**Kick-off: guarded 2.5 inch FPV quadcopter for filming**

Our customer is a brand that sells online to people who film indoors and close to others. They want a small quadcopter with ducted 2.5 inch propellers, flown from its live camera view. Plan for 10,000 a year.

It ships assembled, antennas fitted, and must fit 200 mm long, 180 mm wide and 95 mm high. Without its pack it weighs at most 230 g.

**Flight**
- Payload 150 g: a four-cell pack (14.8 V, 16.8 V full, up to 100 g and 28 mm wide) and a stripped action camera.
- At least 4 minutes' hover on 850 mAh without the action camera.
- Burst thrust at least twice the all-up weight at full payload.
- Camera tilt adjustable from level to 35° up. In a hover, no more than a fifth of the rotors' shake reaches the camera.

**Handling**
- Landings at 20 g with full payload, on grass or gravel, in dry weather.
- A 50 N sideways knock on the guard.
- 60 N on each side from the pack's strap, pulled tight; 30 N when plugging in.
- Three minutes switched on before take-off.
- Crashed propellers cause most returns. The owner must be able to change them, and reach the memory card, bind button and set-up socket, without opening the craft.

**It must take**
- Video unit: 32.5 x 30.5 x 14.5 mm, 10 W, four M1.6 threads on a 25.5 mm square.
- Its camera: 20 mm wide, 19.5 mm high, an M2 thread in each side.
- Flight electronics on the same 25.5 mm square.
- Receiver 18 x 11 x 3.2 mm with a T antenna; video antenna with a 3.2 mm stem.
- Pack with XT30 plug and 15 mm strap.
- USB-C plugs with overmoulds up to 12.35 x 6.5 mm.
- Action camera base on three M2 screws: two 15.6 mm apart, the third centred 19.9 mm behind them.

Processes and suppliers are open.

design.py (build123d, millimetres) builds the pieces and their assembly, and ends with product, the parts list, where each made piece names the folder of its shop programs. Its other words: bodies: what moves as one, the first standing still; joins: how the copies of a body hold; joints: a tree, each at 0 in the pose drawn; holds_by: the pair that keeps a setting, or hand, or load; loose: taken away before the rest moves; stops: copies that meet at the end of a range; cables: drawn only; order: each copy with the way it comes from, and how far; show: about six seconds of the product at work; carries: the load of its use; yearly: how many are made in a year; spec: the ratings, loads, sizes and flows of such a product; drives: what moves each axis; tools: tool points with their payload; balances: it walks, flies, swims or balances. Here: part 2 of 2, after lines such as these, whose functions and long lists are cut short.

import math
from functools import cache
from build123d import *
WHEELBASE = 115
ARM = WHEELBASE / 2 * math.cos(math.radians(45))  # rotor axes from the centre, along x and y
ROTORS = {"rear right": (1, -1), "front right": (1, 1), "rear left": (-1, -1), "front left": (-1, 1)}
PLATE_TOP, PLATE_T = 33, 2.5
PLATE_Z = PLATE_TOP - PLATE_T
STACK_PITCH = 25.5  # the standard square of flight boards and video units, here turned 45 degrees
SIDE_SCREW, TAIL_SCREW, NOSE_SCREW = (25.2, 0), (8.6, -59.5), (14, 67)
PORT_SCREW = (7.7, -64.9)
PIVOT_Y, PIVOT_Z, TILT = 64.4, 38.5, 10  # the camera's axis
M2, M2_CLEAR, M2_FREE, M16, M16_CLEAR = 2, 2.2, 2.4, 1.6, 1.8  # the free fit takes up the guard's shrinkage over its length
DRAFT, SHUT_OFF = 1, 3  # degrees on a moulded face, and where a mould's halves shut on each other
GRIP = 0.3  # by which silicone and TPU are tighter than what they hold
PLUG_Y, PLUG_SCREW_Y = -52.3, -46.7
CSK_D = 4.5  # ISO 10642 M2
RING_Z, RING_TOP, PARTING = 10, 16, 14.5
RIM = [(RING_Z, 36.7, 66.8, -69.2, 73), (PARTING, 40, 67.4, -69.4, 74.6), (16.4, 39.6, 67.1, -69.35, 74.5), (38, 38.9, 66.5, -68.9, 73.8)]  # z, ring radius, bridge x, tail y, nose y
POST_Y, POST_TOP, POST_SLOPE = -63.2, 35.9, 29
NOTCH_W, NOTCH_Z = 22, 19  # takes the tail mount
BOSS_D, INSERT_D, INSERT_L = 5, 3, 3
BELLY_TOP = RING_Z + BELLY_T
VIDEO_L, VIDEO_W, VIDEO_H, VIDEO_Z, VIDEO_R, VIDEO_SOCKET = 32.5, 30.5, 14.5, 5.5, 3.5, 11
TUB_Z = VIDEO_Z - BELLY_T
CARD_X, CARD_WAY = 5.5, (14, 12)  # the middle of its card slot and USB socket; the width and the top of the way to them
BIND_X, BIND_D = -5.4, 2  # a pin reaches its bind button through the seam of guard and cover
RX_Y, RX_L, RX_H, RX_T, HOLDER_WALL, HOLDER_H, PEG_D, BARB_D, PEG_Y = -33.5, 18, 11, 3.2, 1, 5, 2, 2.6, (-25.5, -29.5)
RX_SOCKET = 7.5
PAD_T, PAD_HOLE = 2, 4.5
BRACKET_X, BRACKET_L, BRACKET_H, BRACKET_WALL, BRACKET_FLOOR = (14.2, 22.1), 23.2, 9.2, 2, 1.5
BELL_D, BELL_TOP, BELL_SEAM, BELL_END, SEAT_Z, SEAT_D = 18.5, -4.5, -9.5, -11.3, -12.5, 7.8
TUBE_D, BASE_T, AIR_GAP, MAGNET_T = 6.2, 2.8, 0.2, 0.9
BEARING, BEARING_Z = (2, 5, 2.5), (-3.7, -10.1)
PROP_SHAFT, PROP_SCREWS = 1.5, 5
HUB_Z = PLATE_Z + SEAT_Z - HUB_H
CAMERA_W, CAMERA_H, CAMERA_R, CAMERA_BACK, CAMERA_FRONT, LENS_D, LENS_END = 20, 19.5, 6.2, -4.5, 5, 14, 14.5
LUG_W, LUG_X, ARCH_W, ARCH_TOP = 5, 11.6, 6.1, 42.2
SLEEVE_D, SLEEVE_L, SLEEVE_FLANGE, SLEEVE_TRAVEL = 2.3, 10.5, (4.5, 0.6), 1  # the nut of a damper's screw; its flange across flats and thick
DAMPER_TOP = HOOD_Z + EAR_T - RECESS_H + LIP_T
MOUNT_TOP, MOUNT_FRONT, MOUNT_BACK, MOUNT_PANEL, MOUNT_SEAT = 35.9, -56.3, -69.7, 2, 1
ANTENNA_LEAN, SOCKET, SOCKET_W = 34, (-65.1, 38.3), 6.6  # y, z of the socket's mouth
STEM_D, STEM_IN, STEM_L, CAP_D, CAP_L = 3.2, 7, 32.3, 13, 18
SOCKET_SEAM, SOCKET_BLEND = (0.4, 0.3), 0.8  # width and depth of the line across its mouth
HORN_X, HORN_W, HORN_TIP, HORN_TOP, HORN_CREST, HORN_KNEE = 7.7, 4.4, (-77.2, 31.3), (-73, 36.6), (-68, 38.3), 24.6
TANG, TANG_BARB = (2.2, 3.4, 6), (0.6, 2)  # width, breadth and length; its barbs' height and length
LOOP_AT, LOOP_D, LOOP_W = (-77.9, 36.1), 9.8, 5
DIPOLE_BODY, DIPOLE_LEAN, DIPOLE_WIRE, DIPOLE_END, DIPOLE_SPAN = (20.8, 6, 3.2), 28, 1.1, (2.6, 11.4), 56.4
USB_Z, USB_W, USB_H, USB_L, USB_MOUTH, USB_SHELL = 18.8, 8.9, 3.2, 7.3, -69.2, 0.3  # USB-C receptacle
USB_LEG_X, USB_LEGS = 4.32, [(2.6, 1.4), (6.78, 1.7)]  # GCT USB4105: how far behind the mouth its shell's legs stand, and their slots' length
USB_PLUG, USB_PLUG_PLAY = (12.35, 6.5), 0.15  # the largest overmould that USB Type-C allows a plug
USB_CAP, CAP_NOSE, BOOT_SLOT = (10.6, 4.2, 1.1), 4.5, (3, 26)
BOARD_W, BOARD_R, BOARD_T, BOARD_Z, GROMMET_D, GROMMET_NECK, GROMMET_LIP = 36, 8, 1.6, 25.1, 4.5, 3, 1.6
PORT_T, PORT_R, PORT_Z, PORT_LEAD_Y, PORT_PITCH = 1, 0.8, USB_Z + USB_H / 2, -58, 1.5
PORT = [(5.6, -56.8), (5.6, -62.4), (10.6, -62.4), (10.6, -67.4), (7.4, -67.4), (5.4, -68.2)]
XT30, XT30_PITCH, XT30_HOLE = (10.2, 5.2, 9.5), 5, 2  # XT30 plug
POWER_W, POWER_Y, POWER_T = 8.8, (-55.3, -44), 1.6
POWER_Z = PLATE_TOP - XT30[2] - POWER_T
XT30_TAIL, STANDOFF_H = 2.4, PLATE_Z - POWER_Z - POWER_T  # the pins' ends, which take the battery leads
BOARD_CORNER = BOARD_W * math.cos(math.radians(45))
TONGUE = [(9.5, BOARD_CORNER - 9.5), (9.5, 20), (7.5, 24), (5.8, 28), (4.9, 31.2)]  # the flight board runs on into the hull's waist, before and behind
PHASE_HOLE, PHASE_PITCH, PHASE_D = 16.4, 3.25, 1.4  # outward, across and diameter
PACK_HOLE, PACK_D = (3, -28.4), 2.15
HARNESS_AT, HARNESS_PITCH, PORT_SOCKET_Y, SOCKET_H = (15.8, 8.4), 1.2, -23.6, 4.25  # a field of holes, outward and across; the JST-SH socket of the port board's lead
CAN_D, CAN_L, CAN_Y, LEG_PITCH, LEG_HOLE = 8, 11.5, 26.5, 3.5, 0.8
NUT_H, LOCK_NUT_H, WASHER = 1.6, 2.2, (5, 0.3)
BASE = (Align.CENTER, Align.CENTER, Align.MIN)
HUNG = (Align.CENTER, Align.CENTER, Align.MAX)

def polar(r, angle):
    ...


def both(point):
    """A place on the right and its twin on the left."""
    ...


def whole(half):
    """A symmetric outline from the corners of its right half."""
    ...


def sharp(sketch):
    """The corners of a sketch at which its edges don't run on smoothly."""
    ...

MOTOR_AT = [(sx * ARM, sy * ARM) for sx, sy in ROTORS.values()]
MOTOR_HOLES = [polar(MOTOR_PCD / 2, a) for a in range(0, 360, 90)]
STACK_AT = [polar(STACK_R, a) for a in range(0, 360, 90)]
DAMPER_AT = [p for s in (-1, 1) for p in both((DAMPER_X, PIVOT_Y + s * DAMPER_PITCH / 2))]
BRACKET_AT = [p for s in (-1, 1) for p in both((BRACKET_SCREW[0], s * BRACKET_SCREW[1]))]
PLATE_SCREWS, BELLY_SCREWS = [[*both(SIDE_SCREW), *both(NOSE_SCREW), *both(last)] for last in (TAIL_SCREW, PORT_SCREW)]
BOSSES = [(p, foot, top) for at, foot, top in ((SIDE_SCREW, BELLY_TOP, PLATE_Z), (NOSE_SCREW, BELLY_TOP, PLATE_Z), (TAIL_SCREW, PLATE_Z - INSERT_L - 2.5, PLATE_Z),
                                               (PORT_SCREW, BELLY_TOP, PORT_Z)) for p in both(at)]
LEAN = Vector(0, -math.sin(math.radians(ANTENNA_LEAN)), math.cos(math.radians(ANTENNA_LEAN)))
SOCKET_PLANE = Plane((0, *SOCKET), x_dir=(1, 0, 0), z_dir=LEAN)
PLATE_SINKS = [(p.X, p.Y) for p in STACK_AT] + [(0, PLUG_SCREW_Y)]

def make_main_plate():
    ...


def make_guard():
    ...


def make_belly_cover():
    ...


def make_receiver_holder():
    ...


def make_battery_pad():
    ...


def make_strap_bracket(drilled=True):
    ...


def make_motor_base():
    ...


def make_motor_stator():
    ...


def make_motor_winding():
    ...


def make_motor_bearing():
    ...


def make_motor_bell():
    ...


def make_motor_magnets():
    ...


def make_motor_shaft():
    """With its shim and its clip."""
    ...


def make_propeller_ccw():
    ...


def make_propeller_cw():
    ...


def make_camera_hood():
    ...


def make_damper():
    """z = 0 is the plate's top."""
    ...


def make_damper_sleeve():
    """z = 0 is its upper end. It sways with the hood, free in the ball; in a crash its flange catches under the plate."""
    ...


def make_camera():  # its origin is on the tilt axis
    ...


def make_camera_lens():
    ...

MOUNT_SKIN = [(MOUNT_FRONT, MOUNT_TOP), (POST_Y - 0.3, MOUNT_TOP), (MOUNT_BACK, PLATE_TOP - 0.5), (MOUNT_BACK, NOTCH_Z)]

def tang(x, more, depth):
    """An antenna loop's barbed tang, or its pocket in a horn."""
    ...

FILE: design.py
@cache
def make_tail_mount():
    pocket = tang(HORN_X, 0, TANG[2] + 0.4)
    inner = MOUNT_BACK + MOUNT_PANEL
    knee = HORN_TIP[0] + (HORN_TIP[1] - HORN_KNEE) * math.tan(math.radians(ANTENNA_LEAN + 2)) - 0.6  # a deeper knee would lock in the mould
    with BuildPart() as seat:  # of a screw's head; it opens along the antenna, as the mould does
        for rise, back in ((0, 0.1), (4, 2.9)):
            with BuildSketch(Plane((TAIL_SCREW[0], TAIL_SCREW[1] - back / 2, MOUNT_TOP - MOUNT_SEAT + rise))):
                SlotCenterToCenter(back, 3.9 + rise / 20, rotation=90)
        loft(ruled=True)
    with BuildPart() as horn:
        with BuildSketch(Plane.YZ.offset(HORN_X)):
            Polygon((MOUNT_BACK + 0.5, NOTCH_Z + 0.2), (MOUNT_BACK + 0.5, PLATE_TOP - 1), (POST_Y + 1.2, MOUNT_TOP - 0.5), HORN_CREST, HORN_TOP, HORN_TIP,
                    (knee, HORN_KNEE), (MOUNT_BACK - 0.1, NOTCH_Z + 0.2), align=None)
        extrude(amount=HORN_W / 2, both=True)
        chamfer([e for e in horn.edges() if e.center().Z > MOUNT_TOP + 0.8 and abs(e.center().X - HORN_X) > 1], 0.8)
        add(pocket, mode=Mode.SUBTRACT)
    with BuildPart() as mount:
        with BuildSketch(Plane.YZ):  # flange on the plate, and the panel that shuts the tail
            Polygon(*MOUNT_SKIN, (inner, NOTCH_Z), (inner, PLATE_TOP - 2), (POST_Y - 1, PLATE_TOP), (MOUNT_FRONT, PLATE_TOP), align=None)
        extrude(amount=NOTCH_W / 2 - 0.1, both=True)
        chamfer(mount.edges().filter_by(Axis.Z).group_by(Axis.Y)[-1], 1.2)
        add([horn.part, horn.part.mirror(Plane.YZ)])
        with BuildSketch(SOCKET_PLANE):
            Rectangle(SOCKET_W, SOCKET_W - 0.6)
        extrude(amount=-STEM_IN, taper=-DRAFT)
        fillet([e for e in mount.edges() if abs(abs(e.center().X) - SOCKET_W / 2) < 0.2 and max((e @ 0).Z, (e @ 1).Z) < MOUNT_TOP + 0.01 and e.center().Z > MOUNT_TOP - 1.5], SOCKET_BLEND)
        fillet(mount.faces().filter_by(SOCKET_PLANE).sort_by_distance(SOCKET_PLANE.origin)[0].edges(), 0.25)
        with BuildSketch(SOCKET_PLANE):
            Rectangle(SOCKET_W + 1, SOCKET_SEAM[0])
        extrude(amount=-SOCKET_SEAM[1], taper=5, mode=Mode.SUBTRACT)
        with Locations((0, POST_Y - 1, PLATE_TOP)):  # the socket ends on the plate's top
            Box(10, 10, 6, align=(Align.CENTER, Align.MIN, Align.MAX), mode=Mode.SUBTRACT)
        with Locations(SOCKET_PLANE):
            Cylinder((STEM_D - GRIP) / 2, 30, mode=Mode.SUBTRACT)
        with BuildSketch(Plane.XZ.offset(-inner)):  # over the USB socket and the boot button
            with Locations((0, USB_Z - 1)):
                RectangleRounded(USB_W + 0.3, USB_H + 2.3, USB_H / 2)
            with Locations((0, USB_Z)):
                RectangleRounded(BOOT_SLOT[0], 2 * (BOOT_SLOT[1] - USB_Z), 0.6)
        extrude(amount=MOUNT_PANEL + 1, mode=Mode.SUBTRACT)
        with BuildSketch(Plane.XZ.offset(-MOUNT_BACK)):  # lets a USB-C plug seat between the horns' roots
            with Locations((0, USB_Z)):
                RectangleRounded(*[size + USB_PLUG_PLAY for size in USB_PLUG], 2)
        extrude(amount=MOUNT_BACK - HORN_TIP[0], mode=Mode.SUBTRACT)
        with Locations((0, PORT[-1][1] - 0.2, PORT_Z + PORT_T + 0.3)):  # clears the port board's tongue
            Box(2 * PORT[-1][0] + 0.6, 1, 5, align=(Align.CENTER, Align.MIN, Align.MAX), mode=Mode.SUBTRACT)
        with Locations(*both((*TAIL_SCREW, MOUNT_TOP - MOUNT_SEAT))):
            Hole(M2_CLEAR / 2, MOUNT_TOP - MOUNT_SEAT - PLATE_TOP)
        add([seat.part, seat.part.mirror(Plane.YZ)], mode=Mode.SUBTRACT)
    return mount.part


@cache
def make_antenna_loop():
    """x = 0 is its middle; y and z are the craft's."""
    tip, top = Vector(HORN_TIP), Vector(HORN_TOP)
    along, down, plug = (top - tip) * 2, Vector(-LEAN.Y, -LEAN.Z), tang(0, GRIP, TANG[2])
    with BuildPart() as loop:
        with BuildSketch(Plane.YZ):
            with Locations(LOOP_AT):
                Circle(LOOP_D / 2)
                SlotOverall(DIPOLE_BODY[1] - GRIP, DIPOLE_BODY[2] - GRIP, rotation=90 - DIPOLE_LEAN, mode=Mode.SUBTRACT)
            Polygon(top + along, tip - along, tip - along + down * 9, top + along + down * 9, align=None, mode=Mode.SUBTRACT)  # the flat that lies on the horn
        extrude(amount=LOOP_W / 2, both=True)
        fillet(loop.edges().filter_by(GeomType.CIRCLE).filter_by(lambda e: e.radius > LOOP_D / 2 - 0.1), 0.35)
        add(plug)
    return loop.part


@cache
def make_receiver_antenna():
    length, broad, thick = DIPOLE_BODY
    d, end = DIPOLE_END
    with BuildPart() as dipole:
        with BuildSketch(Plane.YZ.offset(DIPOLE_SPAN / 2 - end)):
            Circle(d / 2)
        extrude(amount=end)
        fillet(dipole.edges().filter_by(GeomType.CIRCLE), 0.9)
        mirror(about=Plane.YZ)
        Cylinder(DIPOLE_WIRE / 2, DIPOLE_SPAN - end, rotation=(0, 90, 0))
        with BuildSketch(Plane.YZ):
            SlotOverall(broad, thick, rotation=90 - DIPOLE_LEAN)
        extrude(amount=length / 2, both=True)
        fillet([e for e in dipole.edges().filter_by(Plane.YZ) if abs(abs(e.center().X) - length / 2) < 0.01 and (e @ 0.5 - Vector(e.center().X, 0, 0)).length > DIPOLE_WIRE], 0.25)
    return dipole.part


@cache
def make_video_antenna():
    """z = 0 is the socket's mouth."""
    with BuildPart() as antenna:
        with Locations((0, 0, STEM_L)):
            Cylinder(CAP_D / 2, CAP_L, align=BASE)
        fillet(antenna.edges().group_by(Axis.Z)[-1], 2.2)
        fillet(antenna.edges().group_by(Axis.Z)[0], 1.2)
        with BuildSketch(Plane.XY.offset(STEM_L + CAP_L)):  # the cap's two latch windows
            with PolarLocations(CAP_D / 2, 2, 90):
                RectangleRounded(1.8, 2, 0.6)
        extrude(amount=-5, mode=Mode.SUBTRACT)
        with Locations((0, 0, -STEM_IN)):
            Cylinder(STEM_D / 2, STEM_IN + STEM_L, align=BASE)
    return antenna.part


@cache
def make_usb_socket():
    """z = 0 is its mouth, which opens toward +z."""
    with BuildPart() as socket:
        with BuildSketch():
            RectangleRounded(USB_W, USB_H, 1.3)
        extrude(amount=-USB_L)
        with BuildSketch():
            RectangleRounded(USB_W - 2 * USB_SHELL, USB_H - 2 * USB_SHELL, 1)
        extrude(amount=-6.2, mode=Mode.SUBTRACT)
        with Locations((0, 0, -1.7)):
            Box(6.7, 0.7, 5, align=HUNG)
        for back, slot in USB_LEGS:
            with Locations(*both((USB_LEG_X, 0, -back))):
                Box(USB_W - 2 * USB_LEG_X, USB_H / 2 + PORT_T - 0.05, slot - 0.6, align=(Align.CENTER, Align.MIN, Align.CENTER))
    return socket.part


@cache
def make_usb_cap():
    """z = 0 is the socket's mouth."""
    proud = USB_MOUTH - MOUNT_BACK
    with BuildPart() as cap:
        with BuildSketch(Plane.XY.offset(proud)):
            RectangleRounded(*USB_CAP[:2], 1.7)
        extrude(amount=USB_CAP[2])
        chamfer(cap.edges().group_by(Axis.Z)[-1], 0.2)
        with BuildSketch(Plane.XY.offset(proud)):  # its nose is a sleeve, squeezed between the socket's shell and its tongue
            RectangleRounded(USB_W - 2 * USB_SHELL + GRIP, USB_H - 2 * USB_SHELL + GRIP, 1 + GRIP / 2)
        extrude(amount=-proud - CAP_NOSE)
        chamfer(cap.edges().group_by(Axis.Z)[0], 0.3)
        with BuildSketch(Plane.XY.offset(-CAP_NOSE)):
            RectangleRounded(6.9, 0.8, 0.2)
        extrude(amount=CAP_NOSE - 1.4, mode=Mode.SUBTRACT)
    return cap.part


# ---------------------------------------------------------------- electrics


def on_board(x, y):
    """A place of the craft in the flight board's own axes, which are turned 45 degrees."""
    return tuple(Vector(x, y).rotate(Axis.Z, -45))[:2]


@cache
def make_flight_board():
    with BuildPart() as board:
        with BuildSketch() as outline:
            half = [(BOARD_CORNER, 0), *TONGUE]
            Polygon(*whole([*[(x, -y) for x, y in half[:0:-1]], *half]), align=None, rotation=-45)
            corners = outline.vertices().sort_by(Axis((0, 0, 0), (1, -1, 0)))
            fillet([corners[0], corners[-1]], BOARD_R)
            fillet(sharp(outline), 2)
            with GridLocations(STACK_PITCH, STACK_PITCH, 2, 2):
                Circle(GROMMET_NECK / 2, mode=Mode.SUBTRACT)
            with Locations(*[on_board(*p) for p in both(PACK_HOLE)]):
                Circle(PACK_D / 2, mode=Mode.SUBTRACT)
            with Locations(*[on_board(*p) for p in both((LEG_PITCH / 2, CAN_Y))]):
                Circle(LEG_HOLE / 2, mode=Mode.SUBTRACT)
            with Locations(*[polar(PHASE_HOLE, a) + polar(k * PHASE_PITCH, a + 90) for a in range(0, 360, 90) for k in (-1, 0, 1)]):
                Circle(PHASE_D / 2, mode=Mode.SUBTRACT)
        extrude(amount=BOARD_T)
    return board.part


@cache
def make_port_board():
    with BuildPart() as board:
        with BuildSketch() as outline:
            Polygon(*whole(PORT[::-1]), align=None)
            fillet(outline.vertices(), PORT_R)
            with Locations(*both(PORT_SCREW)):
                Circle(M2_CLEAR / 2, mode=Mode.SUBTRACT)
            for back, slot in USB_LEGS:
                with Locations(*both((USB_LEG_X, USB_MOUTH + back))):
                    SlotOverall(slot, 0.6, rotation=90, mode=Mode.SUBTRACT)
        extrude(amount=PORT_T)
    return board.part


@cache
def make_power_board():
    with BuildPart() as board:
        with BuildSketch():
            with Locations((0, sum(POWER_Y) / 2)):
                RectangleRounded(POWER_W, POWER_Y[1] - POWER_Y[0], 1)
            with Locations((0, PLUG_SCREW_Y)):
                Circle(M2_CLEAR / 2, mode=Mode.SUBTRACT)
            with Locations(*both((XT30_PITCH / 2, PLUG_Y))):
                Circle(XT30_HOLE / 2, mode=Mode.SUBTRACT)
        extrude(amount=POWER_T)
    return board.part


@cache
def make_battery_plug():
    """XT30, male; z = 0 is the board's top."""
    with BuildPart() as plug:
        with BuildSketch():
            RectangleRounded(*XT30[:2], 1)
        extrude(amount=XT30[2])
        with BuildSketch(Plane.XY.offset(XT30[2])) as mouth:
            Rectangle(XT30[0] - 1.2, XT30[1] - 1.2)
            chamfer(mouth.vertices().group_by(Axis.X)[0], 1)  # the key
        extrude(amount=-6, mode=Mode.SUBTRACT)
        with Locations(*both((XT30_PITCH / 2, 0, -POWER_T - XT30_TAIL))):
            Cylinder(XT30_HOLE / 2 - 0.1, XT30_TAIL + POWER_T + XT30[2] - 1.5, align=BASE)
    return plug.part


@cache
def make_standoff():
    with BuildPart() as standoff:
        with BuildSketch():
            RegularPolygon(2, 6, major_radius=False)
            Circle(M2 / 2, mode=Mode.SUBTRACT)
        extrude(amount=STANDOFF_H)
    return standoff.part


@cache
def make_grommet():
    """z = 0 is the board's underside."""
    with BuildPart() as grommet:
        with Locations((0, 0, -GROMMET_LIP)):
            Cylinder(GROMMET_D / 2, PLATE_Z - NUT_H - BOARD_Z + GROMMET_LIP, align=BASE)
        chamfer(grommet.edges().filter_by(GeomType.CIRCLE), 0.3)
        with BuildSketch():
            Circle(GROMMET_D)
            Circle(GROMMET_NECK / 2, mode=Mode.SUBTRACT)
        extrude(amount=BOARD_T, mode=Mode.SUBTRACT)
        Hole(M2 / 2 + 0.02)
    return grommet.part


@cache
def make_capacitor():
    with BuildPart() as can:
        Cylinder(CAN_D / 2, CAN_L, align=BASE)
        fillet(can.edges().filter_by(GeomType.CIRCLE), 0.5)
        with Locations(*both((LEG_PITCH / 2, 0))):
            Cylinder(LEG_HOLE / 2 - 0.1, BOARD_T + 0.6, align=HUNG)
    return can.part


@cache
def make_video_unit():
    with BuildPart() as unit:
        with BuildSketch():
            RectangleRounded(VIDEO_L, VIDEO_W, VIDEO_R)
        extrude(amount=VIDEO_H)
        chamfer(unit.edges().filter_by(Plane.XY), 0.4)
        with GridLocations(STACK_PITCH, STACK_PITCH, 2, 2):
            Cylinder(M16 / 2, 10, align=BASE, mode=Mode.SUBTRACT)
        with BuildSketch(Plane.XY.offset(VIDEO_H)):  # cooling ribs
            with GridLocations(0, 2.4, 1, 8):
                Rectangle(20, 1.2)
        extrude(amount=-0.6, mode=Mode.SUBTRACT)
        with BuildSketch(Plane.XZ.offset(VIDEO_W / 2)):  # USB-C socket
            with Locations((CARD_X, 2.3)):
                SlotOverall(USB_W, USB_H - 0.4)
        extrude(amount=-6.7, mode=Mode.SUBTRACT)
        with BuildSketch(Plane.XZ.offset(VIDEO_W / 2)):  # microSD slot
            with Locations((CARD_X, 5)):
                Rectangle(11.5, 1.1)
        extrude(amount=-15, mode=Mode.SUBTRACT)
        with BuildSketch(Plane.XZ.offset(VIDEO_W / 2)):  # bind button
            with Locations((BIND_X, RING_Z - VIDEO_Z)):
                Circle(BIND_D / 2)
        extrude(amount=-0.4, mode=Mode.SUBTRACT)
        with BuildSketch(Plane.XZ.offset(-VIDEO_W / 2)):  # socket of the six-wire harness
            with Locations((0, VIDEO_SOCKET)):
                Rectangle(8, 2.8)
        extrude(amount=0.8, mode=Mode.SUBTRACT)
    return unit.part


@cache
def make_receiver():
    with BuildPart() as receiver:
        Box(RX_T, RX_L, RX_H, align=BASE)
        chamfer(receiver.edges().filter_by(Plane.XY), 0.3)
        with Locations((-RX_T / 2, RX_L / 2 - 2.5, RX_SOCKET)):  # socket of the four-wire harness
            Box(1.6, 2.4, 5.2, mode=Mode.SUBTRACT)
    return receiver.part


# ---------------------------------------------------------------- fasteners


@cache
def make_button_screw(length, d=M2, head=3.5, high=1.05, key=1.3, collar=0):
    with BuildPart() as screw:
        with BuildSketch(Plane.XZ):
            with BuildLine():
                rim = [(collar / 2, 0), (collar / 2, 0.25)] if collar else [(head / 2, 0)]
                Polyline((key * 0.7, high), (0, high), (0, -length), (d / 2 - 0.2, -length), (d / 2, 0.2 - length), (d / 2, 0), *rim, (head / 2, 0.25))
                RadiusArc((key * 0.7, high), (head / 2, 0.25), head / 2.5)
            make_face()
        revolve(axis=Axis.Z)
        with BuildSketch(Plane.XY.offset(high)):
            RegularPolygon(key / 2, 6, major_radius=False)
        extrude(amount=-0.8, mode=Mode.SUBTRACT)
    return screw.part


@cache
def make_sunk_screw(length):  # ISO 10642 M2
    with BuildPart() as screw:
        Cylinder(M2 / 2, length, align=HUNG)
        Cone(M2 / 2, CSK_D / 2, (CSK_D - M2) / 2, align=HUNG)
        with BuildSketch():
            RegularPolygon(0.65, 6, major_radius=False)
        extrude(amount=-0.9, mode=Mode.SUBTRACT)
    return screw.part


@cache
def make_cap_screw():  # ISO 4762 M1.6x10
    with BuildPart() as screw:
        Cylinder(M16 / 2, 10, align=HUNG)
        Cylinder(1.5, M16, align=BASE)
        with BuildSketch(Plane.XY.offset(M16)):
            RegularPolygon(0.75, 6, major_radius=False)
        extrude(amount=-0.9, mode=Mode.SUBTRACT)
    return screw.part


@cache
def make_nut():  # ISO 4032 M2
    with BuildPart() as nut:
        with BuildSketch():
            RegularPolygon(2, 6, major_radius=False)
            Circle(M2 / 2, mode=Mode.SUBTRACT)
        extrude(amount=NUT_H)
    return nut.part


@cache
def make_lock_nut():  # ISO 10511 M2
    with BuildPart() as nut:
        with BuildSketch():
            RegularPolygon(2, 6, major_radius=False)
        extrude(amount=NUT_H)
        with Locations((0, 0, NUT_H)):
            Cone(1.9, 1.6, LOCK_NUT_H - NUT_H, align=BASE)
        Hole(M2 / 2)
    return nut.part


@cache
def make_washer():
    with BuildPart() as washer:
        Cylinder(WASHER[0] / 2, WASHER[1], align=BASE)
        Hole(M2_CLEAR / 2)
    return washer.part


@cache
def make_insert():
    with BuildPart() as insert:
        Cylinder(INSERT_D / 2, INSERT_L, align=HUNG)
        Hole(M2 / 2)
    return insert.part


FLIP = Rot(180, 0, 0)
MOTORS = [Pos(*p, PLATE_Z) for p in MOTOR_AT]
CAMERA = Pos(0, PIVOT_Y, PIVOT_Z) * Rot(TILT, 0, 0)
BOARD = Pos(0, 0, BOARD_Z) * Rot(0, 0, 45)
USB = Pos(0, USB_MOUTH, USB_Z) * Rot(90, 0, 0)

if __name__ == "__main__":
    assembly = Compound(children=[
        Pos(0, 0, PLATE_Z) * make_main_plate(),  # Main plate-1
        Pos() * make_guard(),  # Guard-1
        Pos() * make_belly_cover(),  # Belly cover-1
        Pos(0, 0, PLATE_TOP) * make_battery_pad(),  # Battery pad-1
        *[Pos(0, 0, PLATE_TOP) * Rot(0, 0, a) * make_strap_bracket() for a in (0, 180)],  # Strap bracket
        *[m * make_motor_base() for m in MOTORS],  # Motor base
        *[m * make_motor_stator() for m in MOTORS],  # Motor stator
        *[m * make_motor_winding() for m in MOTORS],  # Motor winding
        *[m * Pos(0, 0, z) * make_motor_bearing() for m in MOTORS for z in BEARING_Z],  # Motor bearing
        *[m * make_motor_bell() for m in MOTORS],  # Motor bell
        *[m * make_motor_magnets() for m in MOTORS],  # Motor magnets
        *[m * make_motor_shaft() for m in MOTORS],  # Motor shaft
        *[Pos(*MOTOR_AT[k], HUB_Z) * make_propeller_cw() for k in (0, 3)],  # Propeller CW
        *[Pos(*MOTOR_AT[k], HUB_Z) * make_propeller_ccw() for k in (1, 2)],  # Propeller CCW
        Pos() * make_camera_hood(),  # Camera hood-1
        *[Pos(*p, PLATE_TOP) * make_damper() for p in DAMPER_AT],  # Damper
        *[Pos(*p, DAMPER_TOP) * make_damper_sleeve() for p in DAMPER_AT],  # Damper sleeve
        CAMERA * make_camera(),  # Camera-1
        CAMERA * make_camera_lens(),  # Camera lens-1
        Pos() * make_tail_mount(),  # Tail mount-1
        *[Pos(x, 0, 0) * make_antenna_loop() for x in (HORN_X, -HORN_X)],  # Antenna loop
        Pos(0, *LOOP_AT) * make_receiver_antenna(),  # Receiver antenna-1
        SOCKET_PLANE.location * make_video_antenna(),  # Video antenna-1
        USB * make_usb_cap(),  # USB cap-1
        USB * make_usb_socket(),  # USB socket-1
        Pos(0, 0, PORT_Z) * make_port_board(),  # Port board-1
        BOARD * make_flight_board(),  # Flight board-1
        *[Pos(p.X, p.Y, BOARD_Z) * make_grommet() for p in STACK_AT],  # Grommet
        Pos(0, CAN_Y, BOARD_Z) * FLIP * make_capacitor(),  # Capacitor-1
        Pos(0, 0, POWER_Z) * make_power_board(),  # Power board-1
        Pos(0, PLUG_Y, POWER_Z + POWER_T) * make_battery_plug(),  # Battery plug-1
        Pos(0, PLUG_SCREW_Y, POWER_Z + POWER_T) * make_standoff(),  # Standoff-1
        Pos(0, 0, VIDEO_Z) * Rot(0, 0, 45) * make_video_unit(),  # Video unit-1
        Pos(0, RX_Y, VIDEO_Z) * make_receiver_holder(),  # Receiver holder-1
        Pos(0, RX_Y, VIDEO_Z + HOLDER_WALL) * make_receiver(),  # Receiver-1
        *[Pos(x + h.X, y + h.Y, PLATE_TOP) * make_button_screw(5) for x, y in MOTOR_AT for h in MOTOR_HOLES],  # Motor screw
        *[Pos(x + dx, y, HUB_Z) * FLIP * make_button_screw(7) for x, y in MOTOR_AT for dx in (PROP_SCREWS / 2, -PROP_SCREWS / 2)],  # Propeller screw
        *[Pos(*p, PLATE_TOP + BRACKET_FLOOR) * make_button_screw(4) for p in BRACKET_AT],  # Bracket screw
        *[Pos(*p, PLATE_TOP) * make_button_screw(6) for p in PLATE_SCREWS[:4]],  # Frame screw
        *[Pos(*p, MOUNT_TOP - MOUNT_SEAT) * make_button_screw(8) for p in both(TAIL_SCREW)],  # Tail screw
        *[Pos(*p, RING_Z) * FLIP * make_button_screw(5) for p in BELLY_SCREWS],  # Belly screw
        *[Pos(*p, PORT_Z + PORT_T) * make_button_screw(4) for p in both(PORT_SCREW)],  # Port screw
        *[CAMERA * Rot(0, 90 * s, 0) * Pos(0, 0, LUG_X) * make_button_screw(4) for s in (1, -1)],  # Tilt screw
        *[Pos(*p, DAMPER_TOP) * make_button_screw(8, M16, 3, 1.1, 1.1, 4) for p in DAMPER_AT],  # Damper screw
        *[Pos(*p, PLATE_TOP) * make_sunk_screw(12) for p in PLATE_SINKS[:4]],  # Stack screw
        Pos(*PLATE_SINKS[4], PLATE_TOP) * make_sunk_screw(5),  # Plug screw-1
        Pos(0, PLUG_SCREW_Y, POWER_Z - WASHER[1]) * FLIP * make_button_screw(5),  # Board screw-1
        *[Pos(p.X, p.Y, TUB_Z) * FLIP * make_cap_screw() for p in STACK_AT],  # Video screw
        *[Pos(p.X, p.Y, PLATE_Z - NUT_H) * make_nut() for p in STACK_AT],  # Nut
        *[Pos(p.X, p.Y, BOARD_Z - GROMMET_LIP) * FLIP * make_lock_nut() for p in STACK_AT],  # Lock nut
        Pos(0, PLUG_SCREW_Y, POWER_Z - WASHER[1]) * make_washer(),  # Insulating washer-1
        *[Pos(*p, top) * make_insert() for p, _, top in BOSSES],  # Insert
        *[Pos(*p, BELLY_TOP) * FLIP * make_insert() for p in BELLY_SCREWS],  # Insert
    ])


def copies(name, count, first=1):
    return [f"{name}-{k}" for k in range(first, first + count)]


def thread(d, start, end, male=False):
    return {"male": male, "d": d, "pitch": {M2: 0.4, M16: 0.35}[d], "from": list(start), "to": list(end)}


def button(length):
    """The whole frame shakes, so each of these is bought with a nylon patch; liquid thread lock would craze the PC."""
    return {"bought": f"button head socket screw M2 x {length} with thread-lock patch", "material": "steel", "finish": "steel", "threads": [thread(M2, (0, 0, 0), (0, 0, -length), male=True)]}


def cable(d, finish, points, start, end, last="frame"):
    """A cable through points; it leaves along start and arrives along end."""
    points = [Vector(p) for p in points]
    ways = [Vector(start), *[(b - a).normalized() + (c - b).normalized() for a, b, c in zip(points, points[1:], points[2:])], Vector(end)]
    bodies = ["frame"] * (len(points) - 1) + [last]
    return {"d": d, "finish": finish, "through": [[body, [round(v, 2) for v in p], [round(v, 3) for v in way.normalized()]] for body, p, way in zip(bodies, points, ways)]}


def harness(d, colours, stations, start, end, last="frame", holes=None):
    """Wires side by side, from their holes if they are soldered in; each station is their middle and the step from one wire to the next."""
    return [cable(d, f"{colour} rubber", [*(holes or [])[k:k + 1], *[Vector(middle) + Vector(step) * (k - (len(colours) - 1) / 2) for middle, step in stations]], start, end, last)
            for k, colour in enumerate(colours)]


def diagonal(angle, out, across, z):
    """A place so far out along one of the four diagonals, and so far to its left."""
    return polar(out, angle) + polar(across, angle + 90) + Vector(0, 0, z)


def wire_holes(angle, side, count):
    """Two rows of holes in the flight board, beside a motor's."""
    return [diagonal(angle, HARNESS_AT[0] + HARNESS_PITCH * (k % 2 - 0.5), side * (HARNESS_AT[1] + HARNESS_PITCH * (1 - k // 2)), BOARD_Z) for k in range(count)]


def on_camera(point):
    return Vector(point).rotate(Axis.X, TILT) + Vector(0, PIVOT_Y, PIVOT_Z)


MOTOR = "brushless outrunner motor 1505, 4300 KV, 16.8 V, 15 A peak, shaft 1.5"
CAMERA_UNIT = "FPV camera module, 20 mm, for the O3 video unit"
MOTOR_FIXED, MOTOR_TURNING = ("Motor base", "Motor stator", "Motor winding"), ("Motor bell", "Motor magnets", "Motor shaft")
PROPELLERS = ["Propeller CW-1", "Propeller CCW-1", "Propeller CCW-2", "Propeller CW-2"]
LEAD_D, WIRE_D, LEAD_Z = 1.2, 0.55, PLATE_Z - 0.7
VIDEO_HOLES, RECEIVER_HOLES = wire_holes(135, 1, 6), wire_holes(225, -1, 4)
TILT_DOWN, TILT_UP = -11.5, 40  # the lens meets the guard's sill below and the hood's lip above
UP, DOWN = [0, 0, 1], [0, 0, -1]

product = {
    "name": "2.5 inch guarded FPV quadcopter",
    "yearly": 10000,
    "balances": True,
    "pieces": {
        "Main plate": {"folder": "main_plate", "material": "aluminium 7075-T6", "finish": "black anodised"},
        "Guard": {"folder": "guard", "material": "PC", "finish": "#232427 plastic"},
        "Belly cover": {"folder": "belly_cover", "material": "PC", "finish": "#232427 plastic"},
        "Battery pad": {"folder": "battery_pad", "material": "rubber CR", "finish": "#38393c rubber"},
        "Strap bracket": {"folder": "strap_bracket", "material": "aluminium A380", "finish": "black paint"},
        "Propeller CW": {"folder": "propeller_cw", "material": "PA6", "finish": "#8b8d90 plastic"},
        "Propeller CCW": {"folder": "propeller_ccw", "material": "PA6", "finish": "#8b8d90 plastic"},
        "Camera hood": {"folder": "camera_hood", "material": "PC", "finish": "#232427 plastic"},
        "Damper": {"folder": "damper", "material": "silicone", "finish": "black rubber"},
        "Tail mount": {"folder": "tail_mount", "material": "TPU", "finish": "#232427 plastic"},
        "Antenna loop": {"folder": "antenna_loop", "material": "silicone", "finish": "#2a2b2e rubber"},
        "USB cap": {"folder": "usb_cap", "material": "silicone", "finish": "#2a2b2e rubber"},
        "Receiver holder": {"folder": "receiver_holder", "material": "TPU", "finish": "black plastic"},
        "Flight board": {"folder": "flight_board", "material": "FR4", "finish": "black"},
        "Port board": {"folder": "port_board", "material": "FR4", "finish": "black"},
        "Power board": {"folder": "power_board", "material": "FR4", "finish": "black"},
        "Motor base": {"bought": MOTOR, "material": "aluminium 7075", "finish": "black anodised", "grams": 1.2,
                       "threads": [thread(M2, (h.X, h.Y, 0), (h.X, h.Y, -BASE_T)) for h in MOTOR_HOLES]},
        "Motor stator": {"bought": MOTOR, "material": "silicon steel", "finish": "#2f8a57 paint", "grams": 3},
        "Motor winding": {"bought": MOTOR, "material": "copper", "finish": "copper", "grams": 2.4},
        "Motor bearing": {"bought": MOTOR, "material": "steel", "finish": "steel", "grams": 0.2},

        "Motor bell": {"bought": MOTOR, "material": "aluminium and steel", "finish": "black anodised", "grams": 2.6,
                       "threads": [thread(M2, (x, 0, SEAT_Z), (x, 0, BEARING_Z[1] - 0.15)) for x in (PROP_SCREWS / 2, -PROP_SCREWS / 2)]},
        "Motor magnets": {"bought": MOTOR, "material": "neodymium", "finish": "nickel", "grams": 1.5},
        "Motor shaft": {"bought": MOTOR, "material": "steel", "finish": "steel", "grams": 0.4},
        "Camera": {"bought": CAMERA_UNIT, "material": "aluminium", "finish": "black anodised", "grams": 8,
                   "threads": [thread(M2, (s * CAMERA_W / 2, 0, 0), (s * (CAMERA_W / 2 - 3), 0, 0)) for s in (1, -1)]},
        "Camera lens": {"bought": CAMERA_UNIT, "material": "glass", "finish": "#141c33 plastic", "grams": 0.3},
        "Video unit": {"bought": "O3 digital video unit, 7.4 to 26.4 V, 10 W", "material": "aluminium", "finish": "grey anodised", "grams": 28,
                       "threads": [thread(M16, (x * STACK_PITCH / 2, y * STACK_PITCH / 2, 0), (x * STACK_PITCH / 2, y * STACK_PITCH / 2, 10)) for x, y in ROTORS.values()]},
        "Video antenna": {"bought": "video antenna, 2.4 and 5.8 GHz, twin coaxial lead", "material": "ABS", "finish": "#303134 plastic", "grams": 3},
        "Receiver": {"bought": "long-range radio receiver 18 x 11, 5 V, in shrink sleeve", "material": "FR4", "finish": "black plastic", "grams": 0.8},
        "Receiver antenna": {"bought": "T dipole antenna, 868 and 915 MHz", "material": "PA6", "finish": "#303134 plastic", "grams": 1.5},
        "USB socket": {"bought": "USB-C receptacle, 16 pins", "material": "stainless steel", "finish": "steel", "grams": 0.6},
        "Battery plug": {"bought": "XT30 battery plug for boards, male, 30 A", "material": "PA6", "finish": "black plastic", "grams": 0.9},
        "Capacitor": {"bought": "low-ESR electrolytic capacitor 220 uF 35 V, 8 x 11.5", "material": "aluminium", "finish": "black plastic", "grams": 1},
        "Grommet": {"bought": "flight board grommet M2", "material": "silicone", "finish": "blue rubber"},
        "Standoff": {"bought": "hexagon standoff M2 x 7, tapped through", "material": "brass", "finish": "brass", "threads": [thread(M2, (0, 0, 0), (0, 0, STANDOFF_H))]},
        "Motor screw": button(5), "Propeller screw": button(7), "Frame screw": button(6), "Tail screw": button(8), "Bracket screw": button(4),
        "Belly screw": button(5), "Port screw": button(4), "Tilt screw": button(4), "Board screw": button(5),
        "Damper screw": {"bought": "collared round head screw M1.6 x 8 with thread-lock patch", "material": "steel", "finish": "blackened steel",
                         "threads": [thread(M16, (0, 0, 0), (0, 0, -8), male=True)]},
        "Damper sleeve": {"bought": "sleeve nut M1.6 x 10.5 with hexagon head", "material": "steel", "finish": "blackened steel", "threads": [thread(M16, (0, 0, 0), (0, 0, 1 - SLEEVE_L))]},
        "Stack screw": {"bought": "ISO10642 M2x12", "finish": "blackened steel"},
        "Plug screw": {"bought": "ISO10642 M2x5", "finish": "steel"},
        "Video screw": {"bought": "ISO4762 M1.6x10"},
        "Nut": {"bought": "ISO4032 M2"},
        "Lock nut": {"bought": "ISO10511 M2"},
        "Insulating washer": {"bought": "NYLON M2"},  # keeps the screw's head off the power board's face
        "Insert": {"bought": "INSERT M2x3"},
    },
    "bodies": {
        "frame": ["Main plate-1"],
        **{f"{place} rotor": [*[f"{part}-{k + 1}" for part in MOTOR_TURNING], PROPELLERS[k], *copies("Propeller screw", 2, 2 * k + 1)] for k, place in enumerate(ROTORS)},
        "camera": ["Camera-1", "Camera lens-1", *copies("Tilt screw", 2)],
        "cap": ["USB cap-1"],
    },
    "joins": [
        *[[insert, "Guard-1", "press"] for insert in copies("Insert", 14)],  # knurled, and melted in with a hot tip
        *[[damper, held, "snap"] for damper in copies("Damper", 4) for held in ("Main plate-1", "Camera hood-1")],
        *[[sleeve, damper, "press"] for sleeve, damper in zip(copies("Damper sleeve", 4), copies("Damper", 4))],
        *[[loop, held, how] for loop in copies("Antenna loop", 2) for held, how in (("Tail mount-1", "snap"), ("Receiver antenna-1", "press"))],
        ["Video antenna-1", "Tail mount-1", "press"],
        ["Receiver holder-1", "Belly cover-1", "snap"],
        ["Receiver-1", "Receiver holder-1", "press"],
        ["USB socket-1", "Port board-1", "solder"],
        ["Battery plug-1", "Power board-1", "solder"],
        ["Battery pad-1", "Main plate-1", "glue"],
        ["Capacitor-1", "Flight board-1", "solder"],
    ],
    "joints": [
        *[{"name": place, "type": "hinge", "on": "frame", "moves": f"{place} rotor", "at": [*at, PLATE_Z + SEAT_Z], "axis": UP} for place, at in zip(ROTORS, MOTOR_AT)],
        {"name": "tilt", "type": "hinge", "on": "frame", "moves": "camera", "at": [0, PIVOT_Y, PIVOT_Z], "axis": [1, 0, 0],
         "range": [TILT_DOWN - TILT, TILT_UP - TILT], "holds_by": ["Camera hood-1", "Tilt screw-1"]},  # by friction, on both sides alike; the hood's sway on its dampers is no joint
        {"name": "cap", "type": "slide", "on": "frame", "moves": "cap", "at": [0, USB_MOUTH, USB_Z], "axis": [0, -1, 0], "range": [0, 15], "loose": True},  # it sticks in the socket by its soft nose
    ],
    "stops": [{"joint": "tilt", "at": end - TILT, "between": ["Camera-1", stop]} for end, stop in ((TILT_DOWN, "Guard-1"), (TILT_UP, "Camera hood-1"))],
    # 2.2 mN m per ampere: 6 A steady, 15 A peak. A 290 g craft hovers at about 22,000 rpm and 8 mN m; the peak torque is reached near 45,000 rpm.
    "drives": [{"joint": place, "by": [f"Motor base-{k + 1}", f"Motor bell-{k + 1}"], "rated": 0.013, "peak": 0.033, "speed": 45000 * 6, "brake": False} for k, place in enumerate(ROTORS)],
    "tools": [{"on": "Battery pad-1", "at": [0, 0, PLATE_TOP + PAD_T], "payload_kg": 0.15}],  # a four-cell pack and a stripped action camera
    "carries": [{"on": ["Battery pad-1"], "newtons": 30}],  # that load in a landing at 20 g; the pack is sold apart, and the strap that comes with the craft is not among the pieces
    # Rails. Pack: 14.8 V (16.8 full); about 7 A in a hover, 60 A with all motors at their peak. It runs from the XT30's pins through two 16 AWG
    # leads to the flight board, and feeds four three-phase bridges of 60 A transistors, the capacitor, a surge diode and, through the six-wire
    # harness, the video unit (0.7 A). Plug, leads and copper bear 30 A without a break and 60 A in a burst. A shunt in the return gives the
    # processor amperes and used charge: after two seconds the firmware holds the pack to 30 A, and it disarms when a propeller jams.
    # 9 V, 30 mA: a regulator for the four gate drivers. 5 V, 0.6 A: the flight board's step-down converter, or USB, each through a diode;
    # feeds the receiver (four-wire lead). 3.3 V, 0.1 A: processors and gyro. Each motor: three 22 AWG leads under its inner strut to its
    # bridge; no brake or encoder, the idle phase's voltage gives its position. Camera: a bundle of fine coaxial cores, drawn as two strands
    # USB socket, with a TVS array on its data pair, and boot button: six-wire lead to the flight board.
    # As on all such craft there is no fuse, fan or stop button, and the motors' leads are soldered: the radio disarms the bridges,
    # the firmware does so without a signal, and pulling the XT30 isolates the pack.
    # Air: the front propellers suck the hull out through the notches in their ducts' walls. It comes in by the belly's slots, and runs up the
    # video unit's sides and between its ribs and the flight board; the unit's base lies bare in the belly's window.
    # Each harness is soldered in at its start and ends in a keyed JST-SH plug, each antenna lead in a U.FL plug; these aren't drawn
    "cables": [
        *[cable(LEAD_D, "black rubber", [diagonal(a, WHEELBASE / 2 - 5.2, k * 1.3, LEAD_Z), diagonal(a, 30, k * 1.3, LEAD_Z), diagonal(a, 24, k * 1.5, LEAD_Z), diagonal(a, 21, k * 2, LEAD_Z - 0.1),
                                         diagonal(a, 18, k * 2.7, LEAD_Z - 1), diagonal(a, PHASE_HOLE, k * PHASE_PITCH, BOARD_Z + BOARD_T)], -polar(1, a), diagonal(a, -0.3, 0, -1))
          for a in range(45, 360, 90) for k in (-1, 0, 1)],
        *harness(2.4, ["black", "red"], [((0, PACK_HOLE[1], BOARD_Z), (2 * PACK_HOLE[0], 0, 0)), ((0, -31, 19), (6.4, 0, 0)), ((0, -37.2, 16.2), (6.6, 0, 0)), ((0, -44, 17), (6.4, 0, 0)),
                                         ((0, PLUG_Y + 0.9, POWER_Z - XT30_TAIL), (XT30_PITCH, 0, 0))], DOWN, (0, -1, 0.4)),
        # What leads to the video unit and the receiver lies in loops, so that it plugs in with the belly held off.
        # Video unit: pack, ground, two serial wires, ground, radio link.
        *harness(WIRE_D, ["red", "black", "white", "grey", "brown", "yellow"],
                 [((-21, 5.6, 21.8), (0, 0.6, 0)), ((-27, 5, 21.4), (0, 0.6, 0)), ((-30, 4.3, 18.6), (0, 0.6, 0)), ((-27, 5, 15.8), (0, 0.6, 0)), ((-18.5, 8.6, 16), (-0.3, 0.55, 0)),
                  ((-14.2, 12.2, 16.5), (0, 0.9, 0)), (diagonal(135, VIDEO_W / 2 - 0.7, 0, VIDEO_Z + VIDEO_SOCKET), polar(1, 45))], DOWN, -polar(1, 135), holes=VIDEO_HOLES),
        # Receiver: 5 V, ground, two serial wires.
        *harness(WIRE_D, ["red", "black", "white", "yellow"],
                 [((-21, -5.4, 21.8), (0, -0.6, 0)), ((-26, -5, 21.6), (0, -0.6, 0)), ((-28.6, -4.6, 18.9), (0, -0.6, 0)), ((-25.5, -5.3, 16.2), (0, -0.6, 0)), ((-15, -12.8, 18.6), (-0.4, -0.4, 0)),
                  ((-6, -24, 14.6), (-0.2, -0.2, 0.7)), ((0.7 - RX_T / 2, RX_Y + RX_L / 2 - 2.5, VIDEO_Z + HOLDER_WALL + RX_SOCKET), (0, 0, 1))], DOWN, (1, 0, 0), holes=RECEIVER_HOLES),
        # Port board: USB 5 V, ground, the data pair, boot, 3.3 V.
        *harness(WIRE_D, ["red", "black", "white", "green", "blue", "orange"],
                 [((0, PORT_LEAD_Y, PORT_Z), (-PORT_PITCH, 0, 0)), ((1, -55.5, 15.2), (-0.7, 0, 0.1)), ((2.2, -48, 13), (-0.25, 0, 0.6)), ((3, -38, 13), (0, 0, 0.6)),
                  ((4, -27.5, 14), (-0.3, 0, 0.55)), ((2.4, -22.8, 17.6), (-0.8, 0, 0)), ((0, PORT_SOCKET_Y, BOARD_Z - SOCKET_H), (-1, 0, 0))], DOWN, UP),
        # Camera, with a free loop under the nose for its tilt and its dampers.
        *harness(1, ["black"] * 2, [(diagonal(45, VIDEO_L / 2, 9, 12), polar(1.5, -45)), ((3.2, 30, 11.8), (1.2, 0, 0)), ((1, 44, 13.5), (1.2, 0, 0)), ((6.5, 60, 14.5), (1.2, 0, 0)),
                                    ((0, 67.5, 16), (0, 1.2, 0)), ((-7, 61, 16.5), (-1.2, 0, 0)), ((-3.8, 54.6, 18.8), (-1.1, -0.5, 0)), ((-0.3, 56.6, 24.5), (-1.2, 0, 0)),
                                    (on_camera((0, CAMERA_BACK - 1.1, -5)), (-1.1, 0, 0))], (0.3, 1, 0), Vector(UP).rotate(Axis.X, TILT), "camera"),
        # Video antenna: its twin lead runs down the left side, and turns back beside the video unit.
        *harness(1, ["black"] * 2, [(SOCKET_PLANE.origin - LEAN * STEM_IN, (-1.1, 0, 0)), ((-2.4, -58.6, 27), (-0.9, -0.6, 0)), ((-5.8, -55.4, 21.5), (-0.8, -0.8, 0)), ((-4.6, -50, 13.8), (-0.8, 0, -0.8)),
                                    ((-3.9, -40, 10), (0, 0, -1.1)), ((-5.6, -26, 8), (-0.9, -0.5, -0.4)), (diagonal(225, 19, 0, 7.4), polar(1.1, 225)), (diagonal(225, 19, -7, 7.8), polar(1.1, 225)),
                                    (diagonal(225, 19, -10.5, 12.4), polar(1.1, 225)), (diagonal(225, 18.6, -6.5, 16.2), (-0.7, -0.7, -0.5)),
                                    (diagonal(225, VIDEO_L / 2 + 0.5, 4, 13), (0, 0, -2.4))], -LEAN, polar(1, -45)),
        # Receiver antenna: through the boot button's slot, and round under the port board.
        cable(1, "black rubber", [(0, LOOP_AT[0] + 0.6, LOOP_AT[1] - 2), (0, -73.6, 27.2), (0, MOUNT_BACK + 1, 25), (1.5, -61, 25), (5.8, -55.6, 23), (6.4, -55.2, 17.5), (6.6, -59.6, 13.6), (0, -65, 12.6),
                                  (-6, -60, 12.4), (-2.2, -51, 12.4), (0, RX_Y - RX_L / 2, 12.4)], (0, 0.2, -1), (0, 1, 0)),
    ],
    "order": [
        {"put": ["Main plate-1"]},
        *[{"put": [*[f"{part}-{k + 1}" for part in MOTOR_FIXED + MOTOR_TURNING], *copies("Motor bearing", 2, 2 * k + 1)], "from": DOWN, "travel": 20} for k in range(4)],
        {"put": copies("Motor screw", 16), "from": UP, "travel": 10},
        {"put": [*copies("Stack screw", 4), "Plug screw-1"], "from": UP, "travel": 25},
        {"put": copies("Strap bracket", 2), "from": UP, "travel": 15},
        {"put": copies("Bracket screw", 4), "from": UP, "travel": 20},
        {"put": [*copies("Nut", 4), "Standoff-1"], "from": DOWN, "travel": 10},
        {"put": copies("Damper", 4), "from": UP, "travel": 10},
        {"put": copies("Damper sleeve", 4), "from": DOWN, "travel": 15},
        # The capacitor, the battery leads and two harnesses are soldered to the board on the bench.
        {"group": "stack", "steps": [{"put": ["Flight board-1"]}, {"put": ["Capacitor-1"], "from": DOWN, "travel": 10}, {"put": copies("Grommet", 4), "from": UP, "travel": 10}]},
        # The motors' leads, cut and bent to shape, drop through their holes as it rises, and are soldered on its open underside.
        {"put": ["@stack"], "from": DOWN, "travel": 25},
        {"put": copies("Lock nut", 4), "from": DOWN, "travel": 10},
        {"group": "plug", "steps": [{"put": ["Power board-1"]}, {"put": ["Battery plug-1"], "from": UP, "travel": 10}]},
        {"put": ["@plug"], "from": DOWN, "travel": 25},
        {"put": ["Insulating washer-1"], "from": DOWN, "travel": 10},
        {"put": ["Board screw-1"], "from": DOWN, "travel": 10},  # then the battery leads are soldered to the plug's pins
        {"group": "port", "steps": [{"put": ["Port board-1"]}, {"put": ["USB socket-1"], "from": DOWN, "travel": 10}]},
        {"group": "guard", "steps": [{"put": ["Guard-1"]}, {"put": copies("Insert", 8), "from": UP, "travel": 25}, {"put": copies("Insert", 6, 9), "from": DOWN, "travel": 20},
                                     {"put": ["@port"], "from": UP, "travel": 25}, {"put": copies("Port screw", 2), "from": UP, "travel": 25}]},
        {"put": ["@guard"], "from": DOWN, "travel": 45},
        {"put": copies("Frame screw", 4), "from": UP, "travel": 15},  # then the port board's lead is plugged in from below
        {"put": ["Tail mount-1"], "from": UP, "travel": 25},
        {"put": copies("Tail screw", 2), "from": UP, "travel": 15},
        {"put": ["Video antenna-1"], "from": list(LEAN), "travel": 20},
        {"group": "dipole", "steps": [{"put": ["Receiver antenna-1"]}, {"put": ["Antenna loop-1"], "from": [1, 0, 0], "travel": 30}, {"put": ["Antenna loop-2"], "from": [-1, 0, 0], "travel": 30}]},
        {"put": ["@dipole"], "from": list(LEAN), "travel": 10},
        {"put": ["USB cap-1"], "from": [0, -1, 0], "travel": 15},
        {"group": "head", "steps": [{"put": ["Camera hood-1"]}, {"put": ["Camera-1", "Camera lens-1"], "from": DOWN, "travel": 25},
                                    {"put": ["Tilt screw-1"], "from": [1, 0, 0], "travel": 15}, {"put": ["Tilt screw-2"], "from": [-1, 0, 0], "travel": 15}]},
        {"put": ["@head"], "from": UP, "travel": 25},
        {"put": copies("Damper screw", 4), "from": UP, "travel": 20},
        # The belly is shut last, once the camera's, the antennas' and the board's leads are plugged into video unit and receiver.
        {"group": "belly", "steps": [{"put": ["Belly cover-1"]}, {"put": ["Video unit-1"], "from": UP, "travel": 20}, {"put": copies("Video screw", 4), "from": DOWN, "travel": 15},
                                     {"put": ["Receiver holder-1"], "from": UP, "travel": 15}, {"put": ["Receiver-1"], "from": UP, "travel": 15}]},
        {"put": ["@belly"], "from": DOWN, "travel": 25},
        {"put": copies("Belly screw", 6), "from": DOWN, "travel": 20},
        {"put": PROPELLERS, "from": DOWN, "travel": 20},
        {"put": copies("Propeller screw", 8), "from": DOWN, "travel": 15},
        {"put": ["Battery pad-1"], "from": UP, "travel": 15},
    ],
    "show": [
        {"move": {"tilt": 25}, "seconds": 1},  # set by hand
        {"move": {place: 360 * sx * sy for place, (sx, sy) in ROTORS.items()}, "seconds": 1.5},
        {"move": {place: 2520 * sx * sy for place, (sx, sy) in ROTORS.items()}, "seconds": 3, "steady": True},
        {"move": {"tilt": 0}, "seconds": 0.8},
    ],
    "spec": {"grams": 193, "volts": 14.8, "size": [161, None, None],
             "loads": [{"on": "Guard-1", "newtons": 50, "way": [-1, 0, 0], "at": [ARM + RIM[1][1], -ARM, PARTING]},  # a knock on a ring
                       {"on": "Strap bracket-1", "newtons": 60, "way": UP, "at": [BRACKET_X[1] - BRACKET_WALL / 2, 0, PLATE_TOP + BRACKET_H - 1]},  # the strap, pulled tight
                       {"on": "Battery plug-1", "newtons": 30, "way": DOWN, "at": [0, PLUG_Y, PLATE_TOP]}]},  # plugging in
}
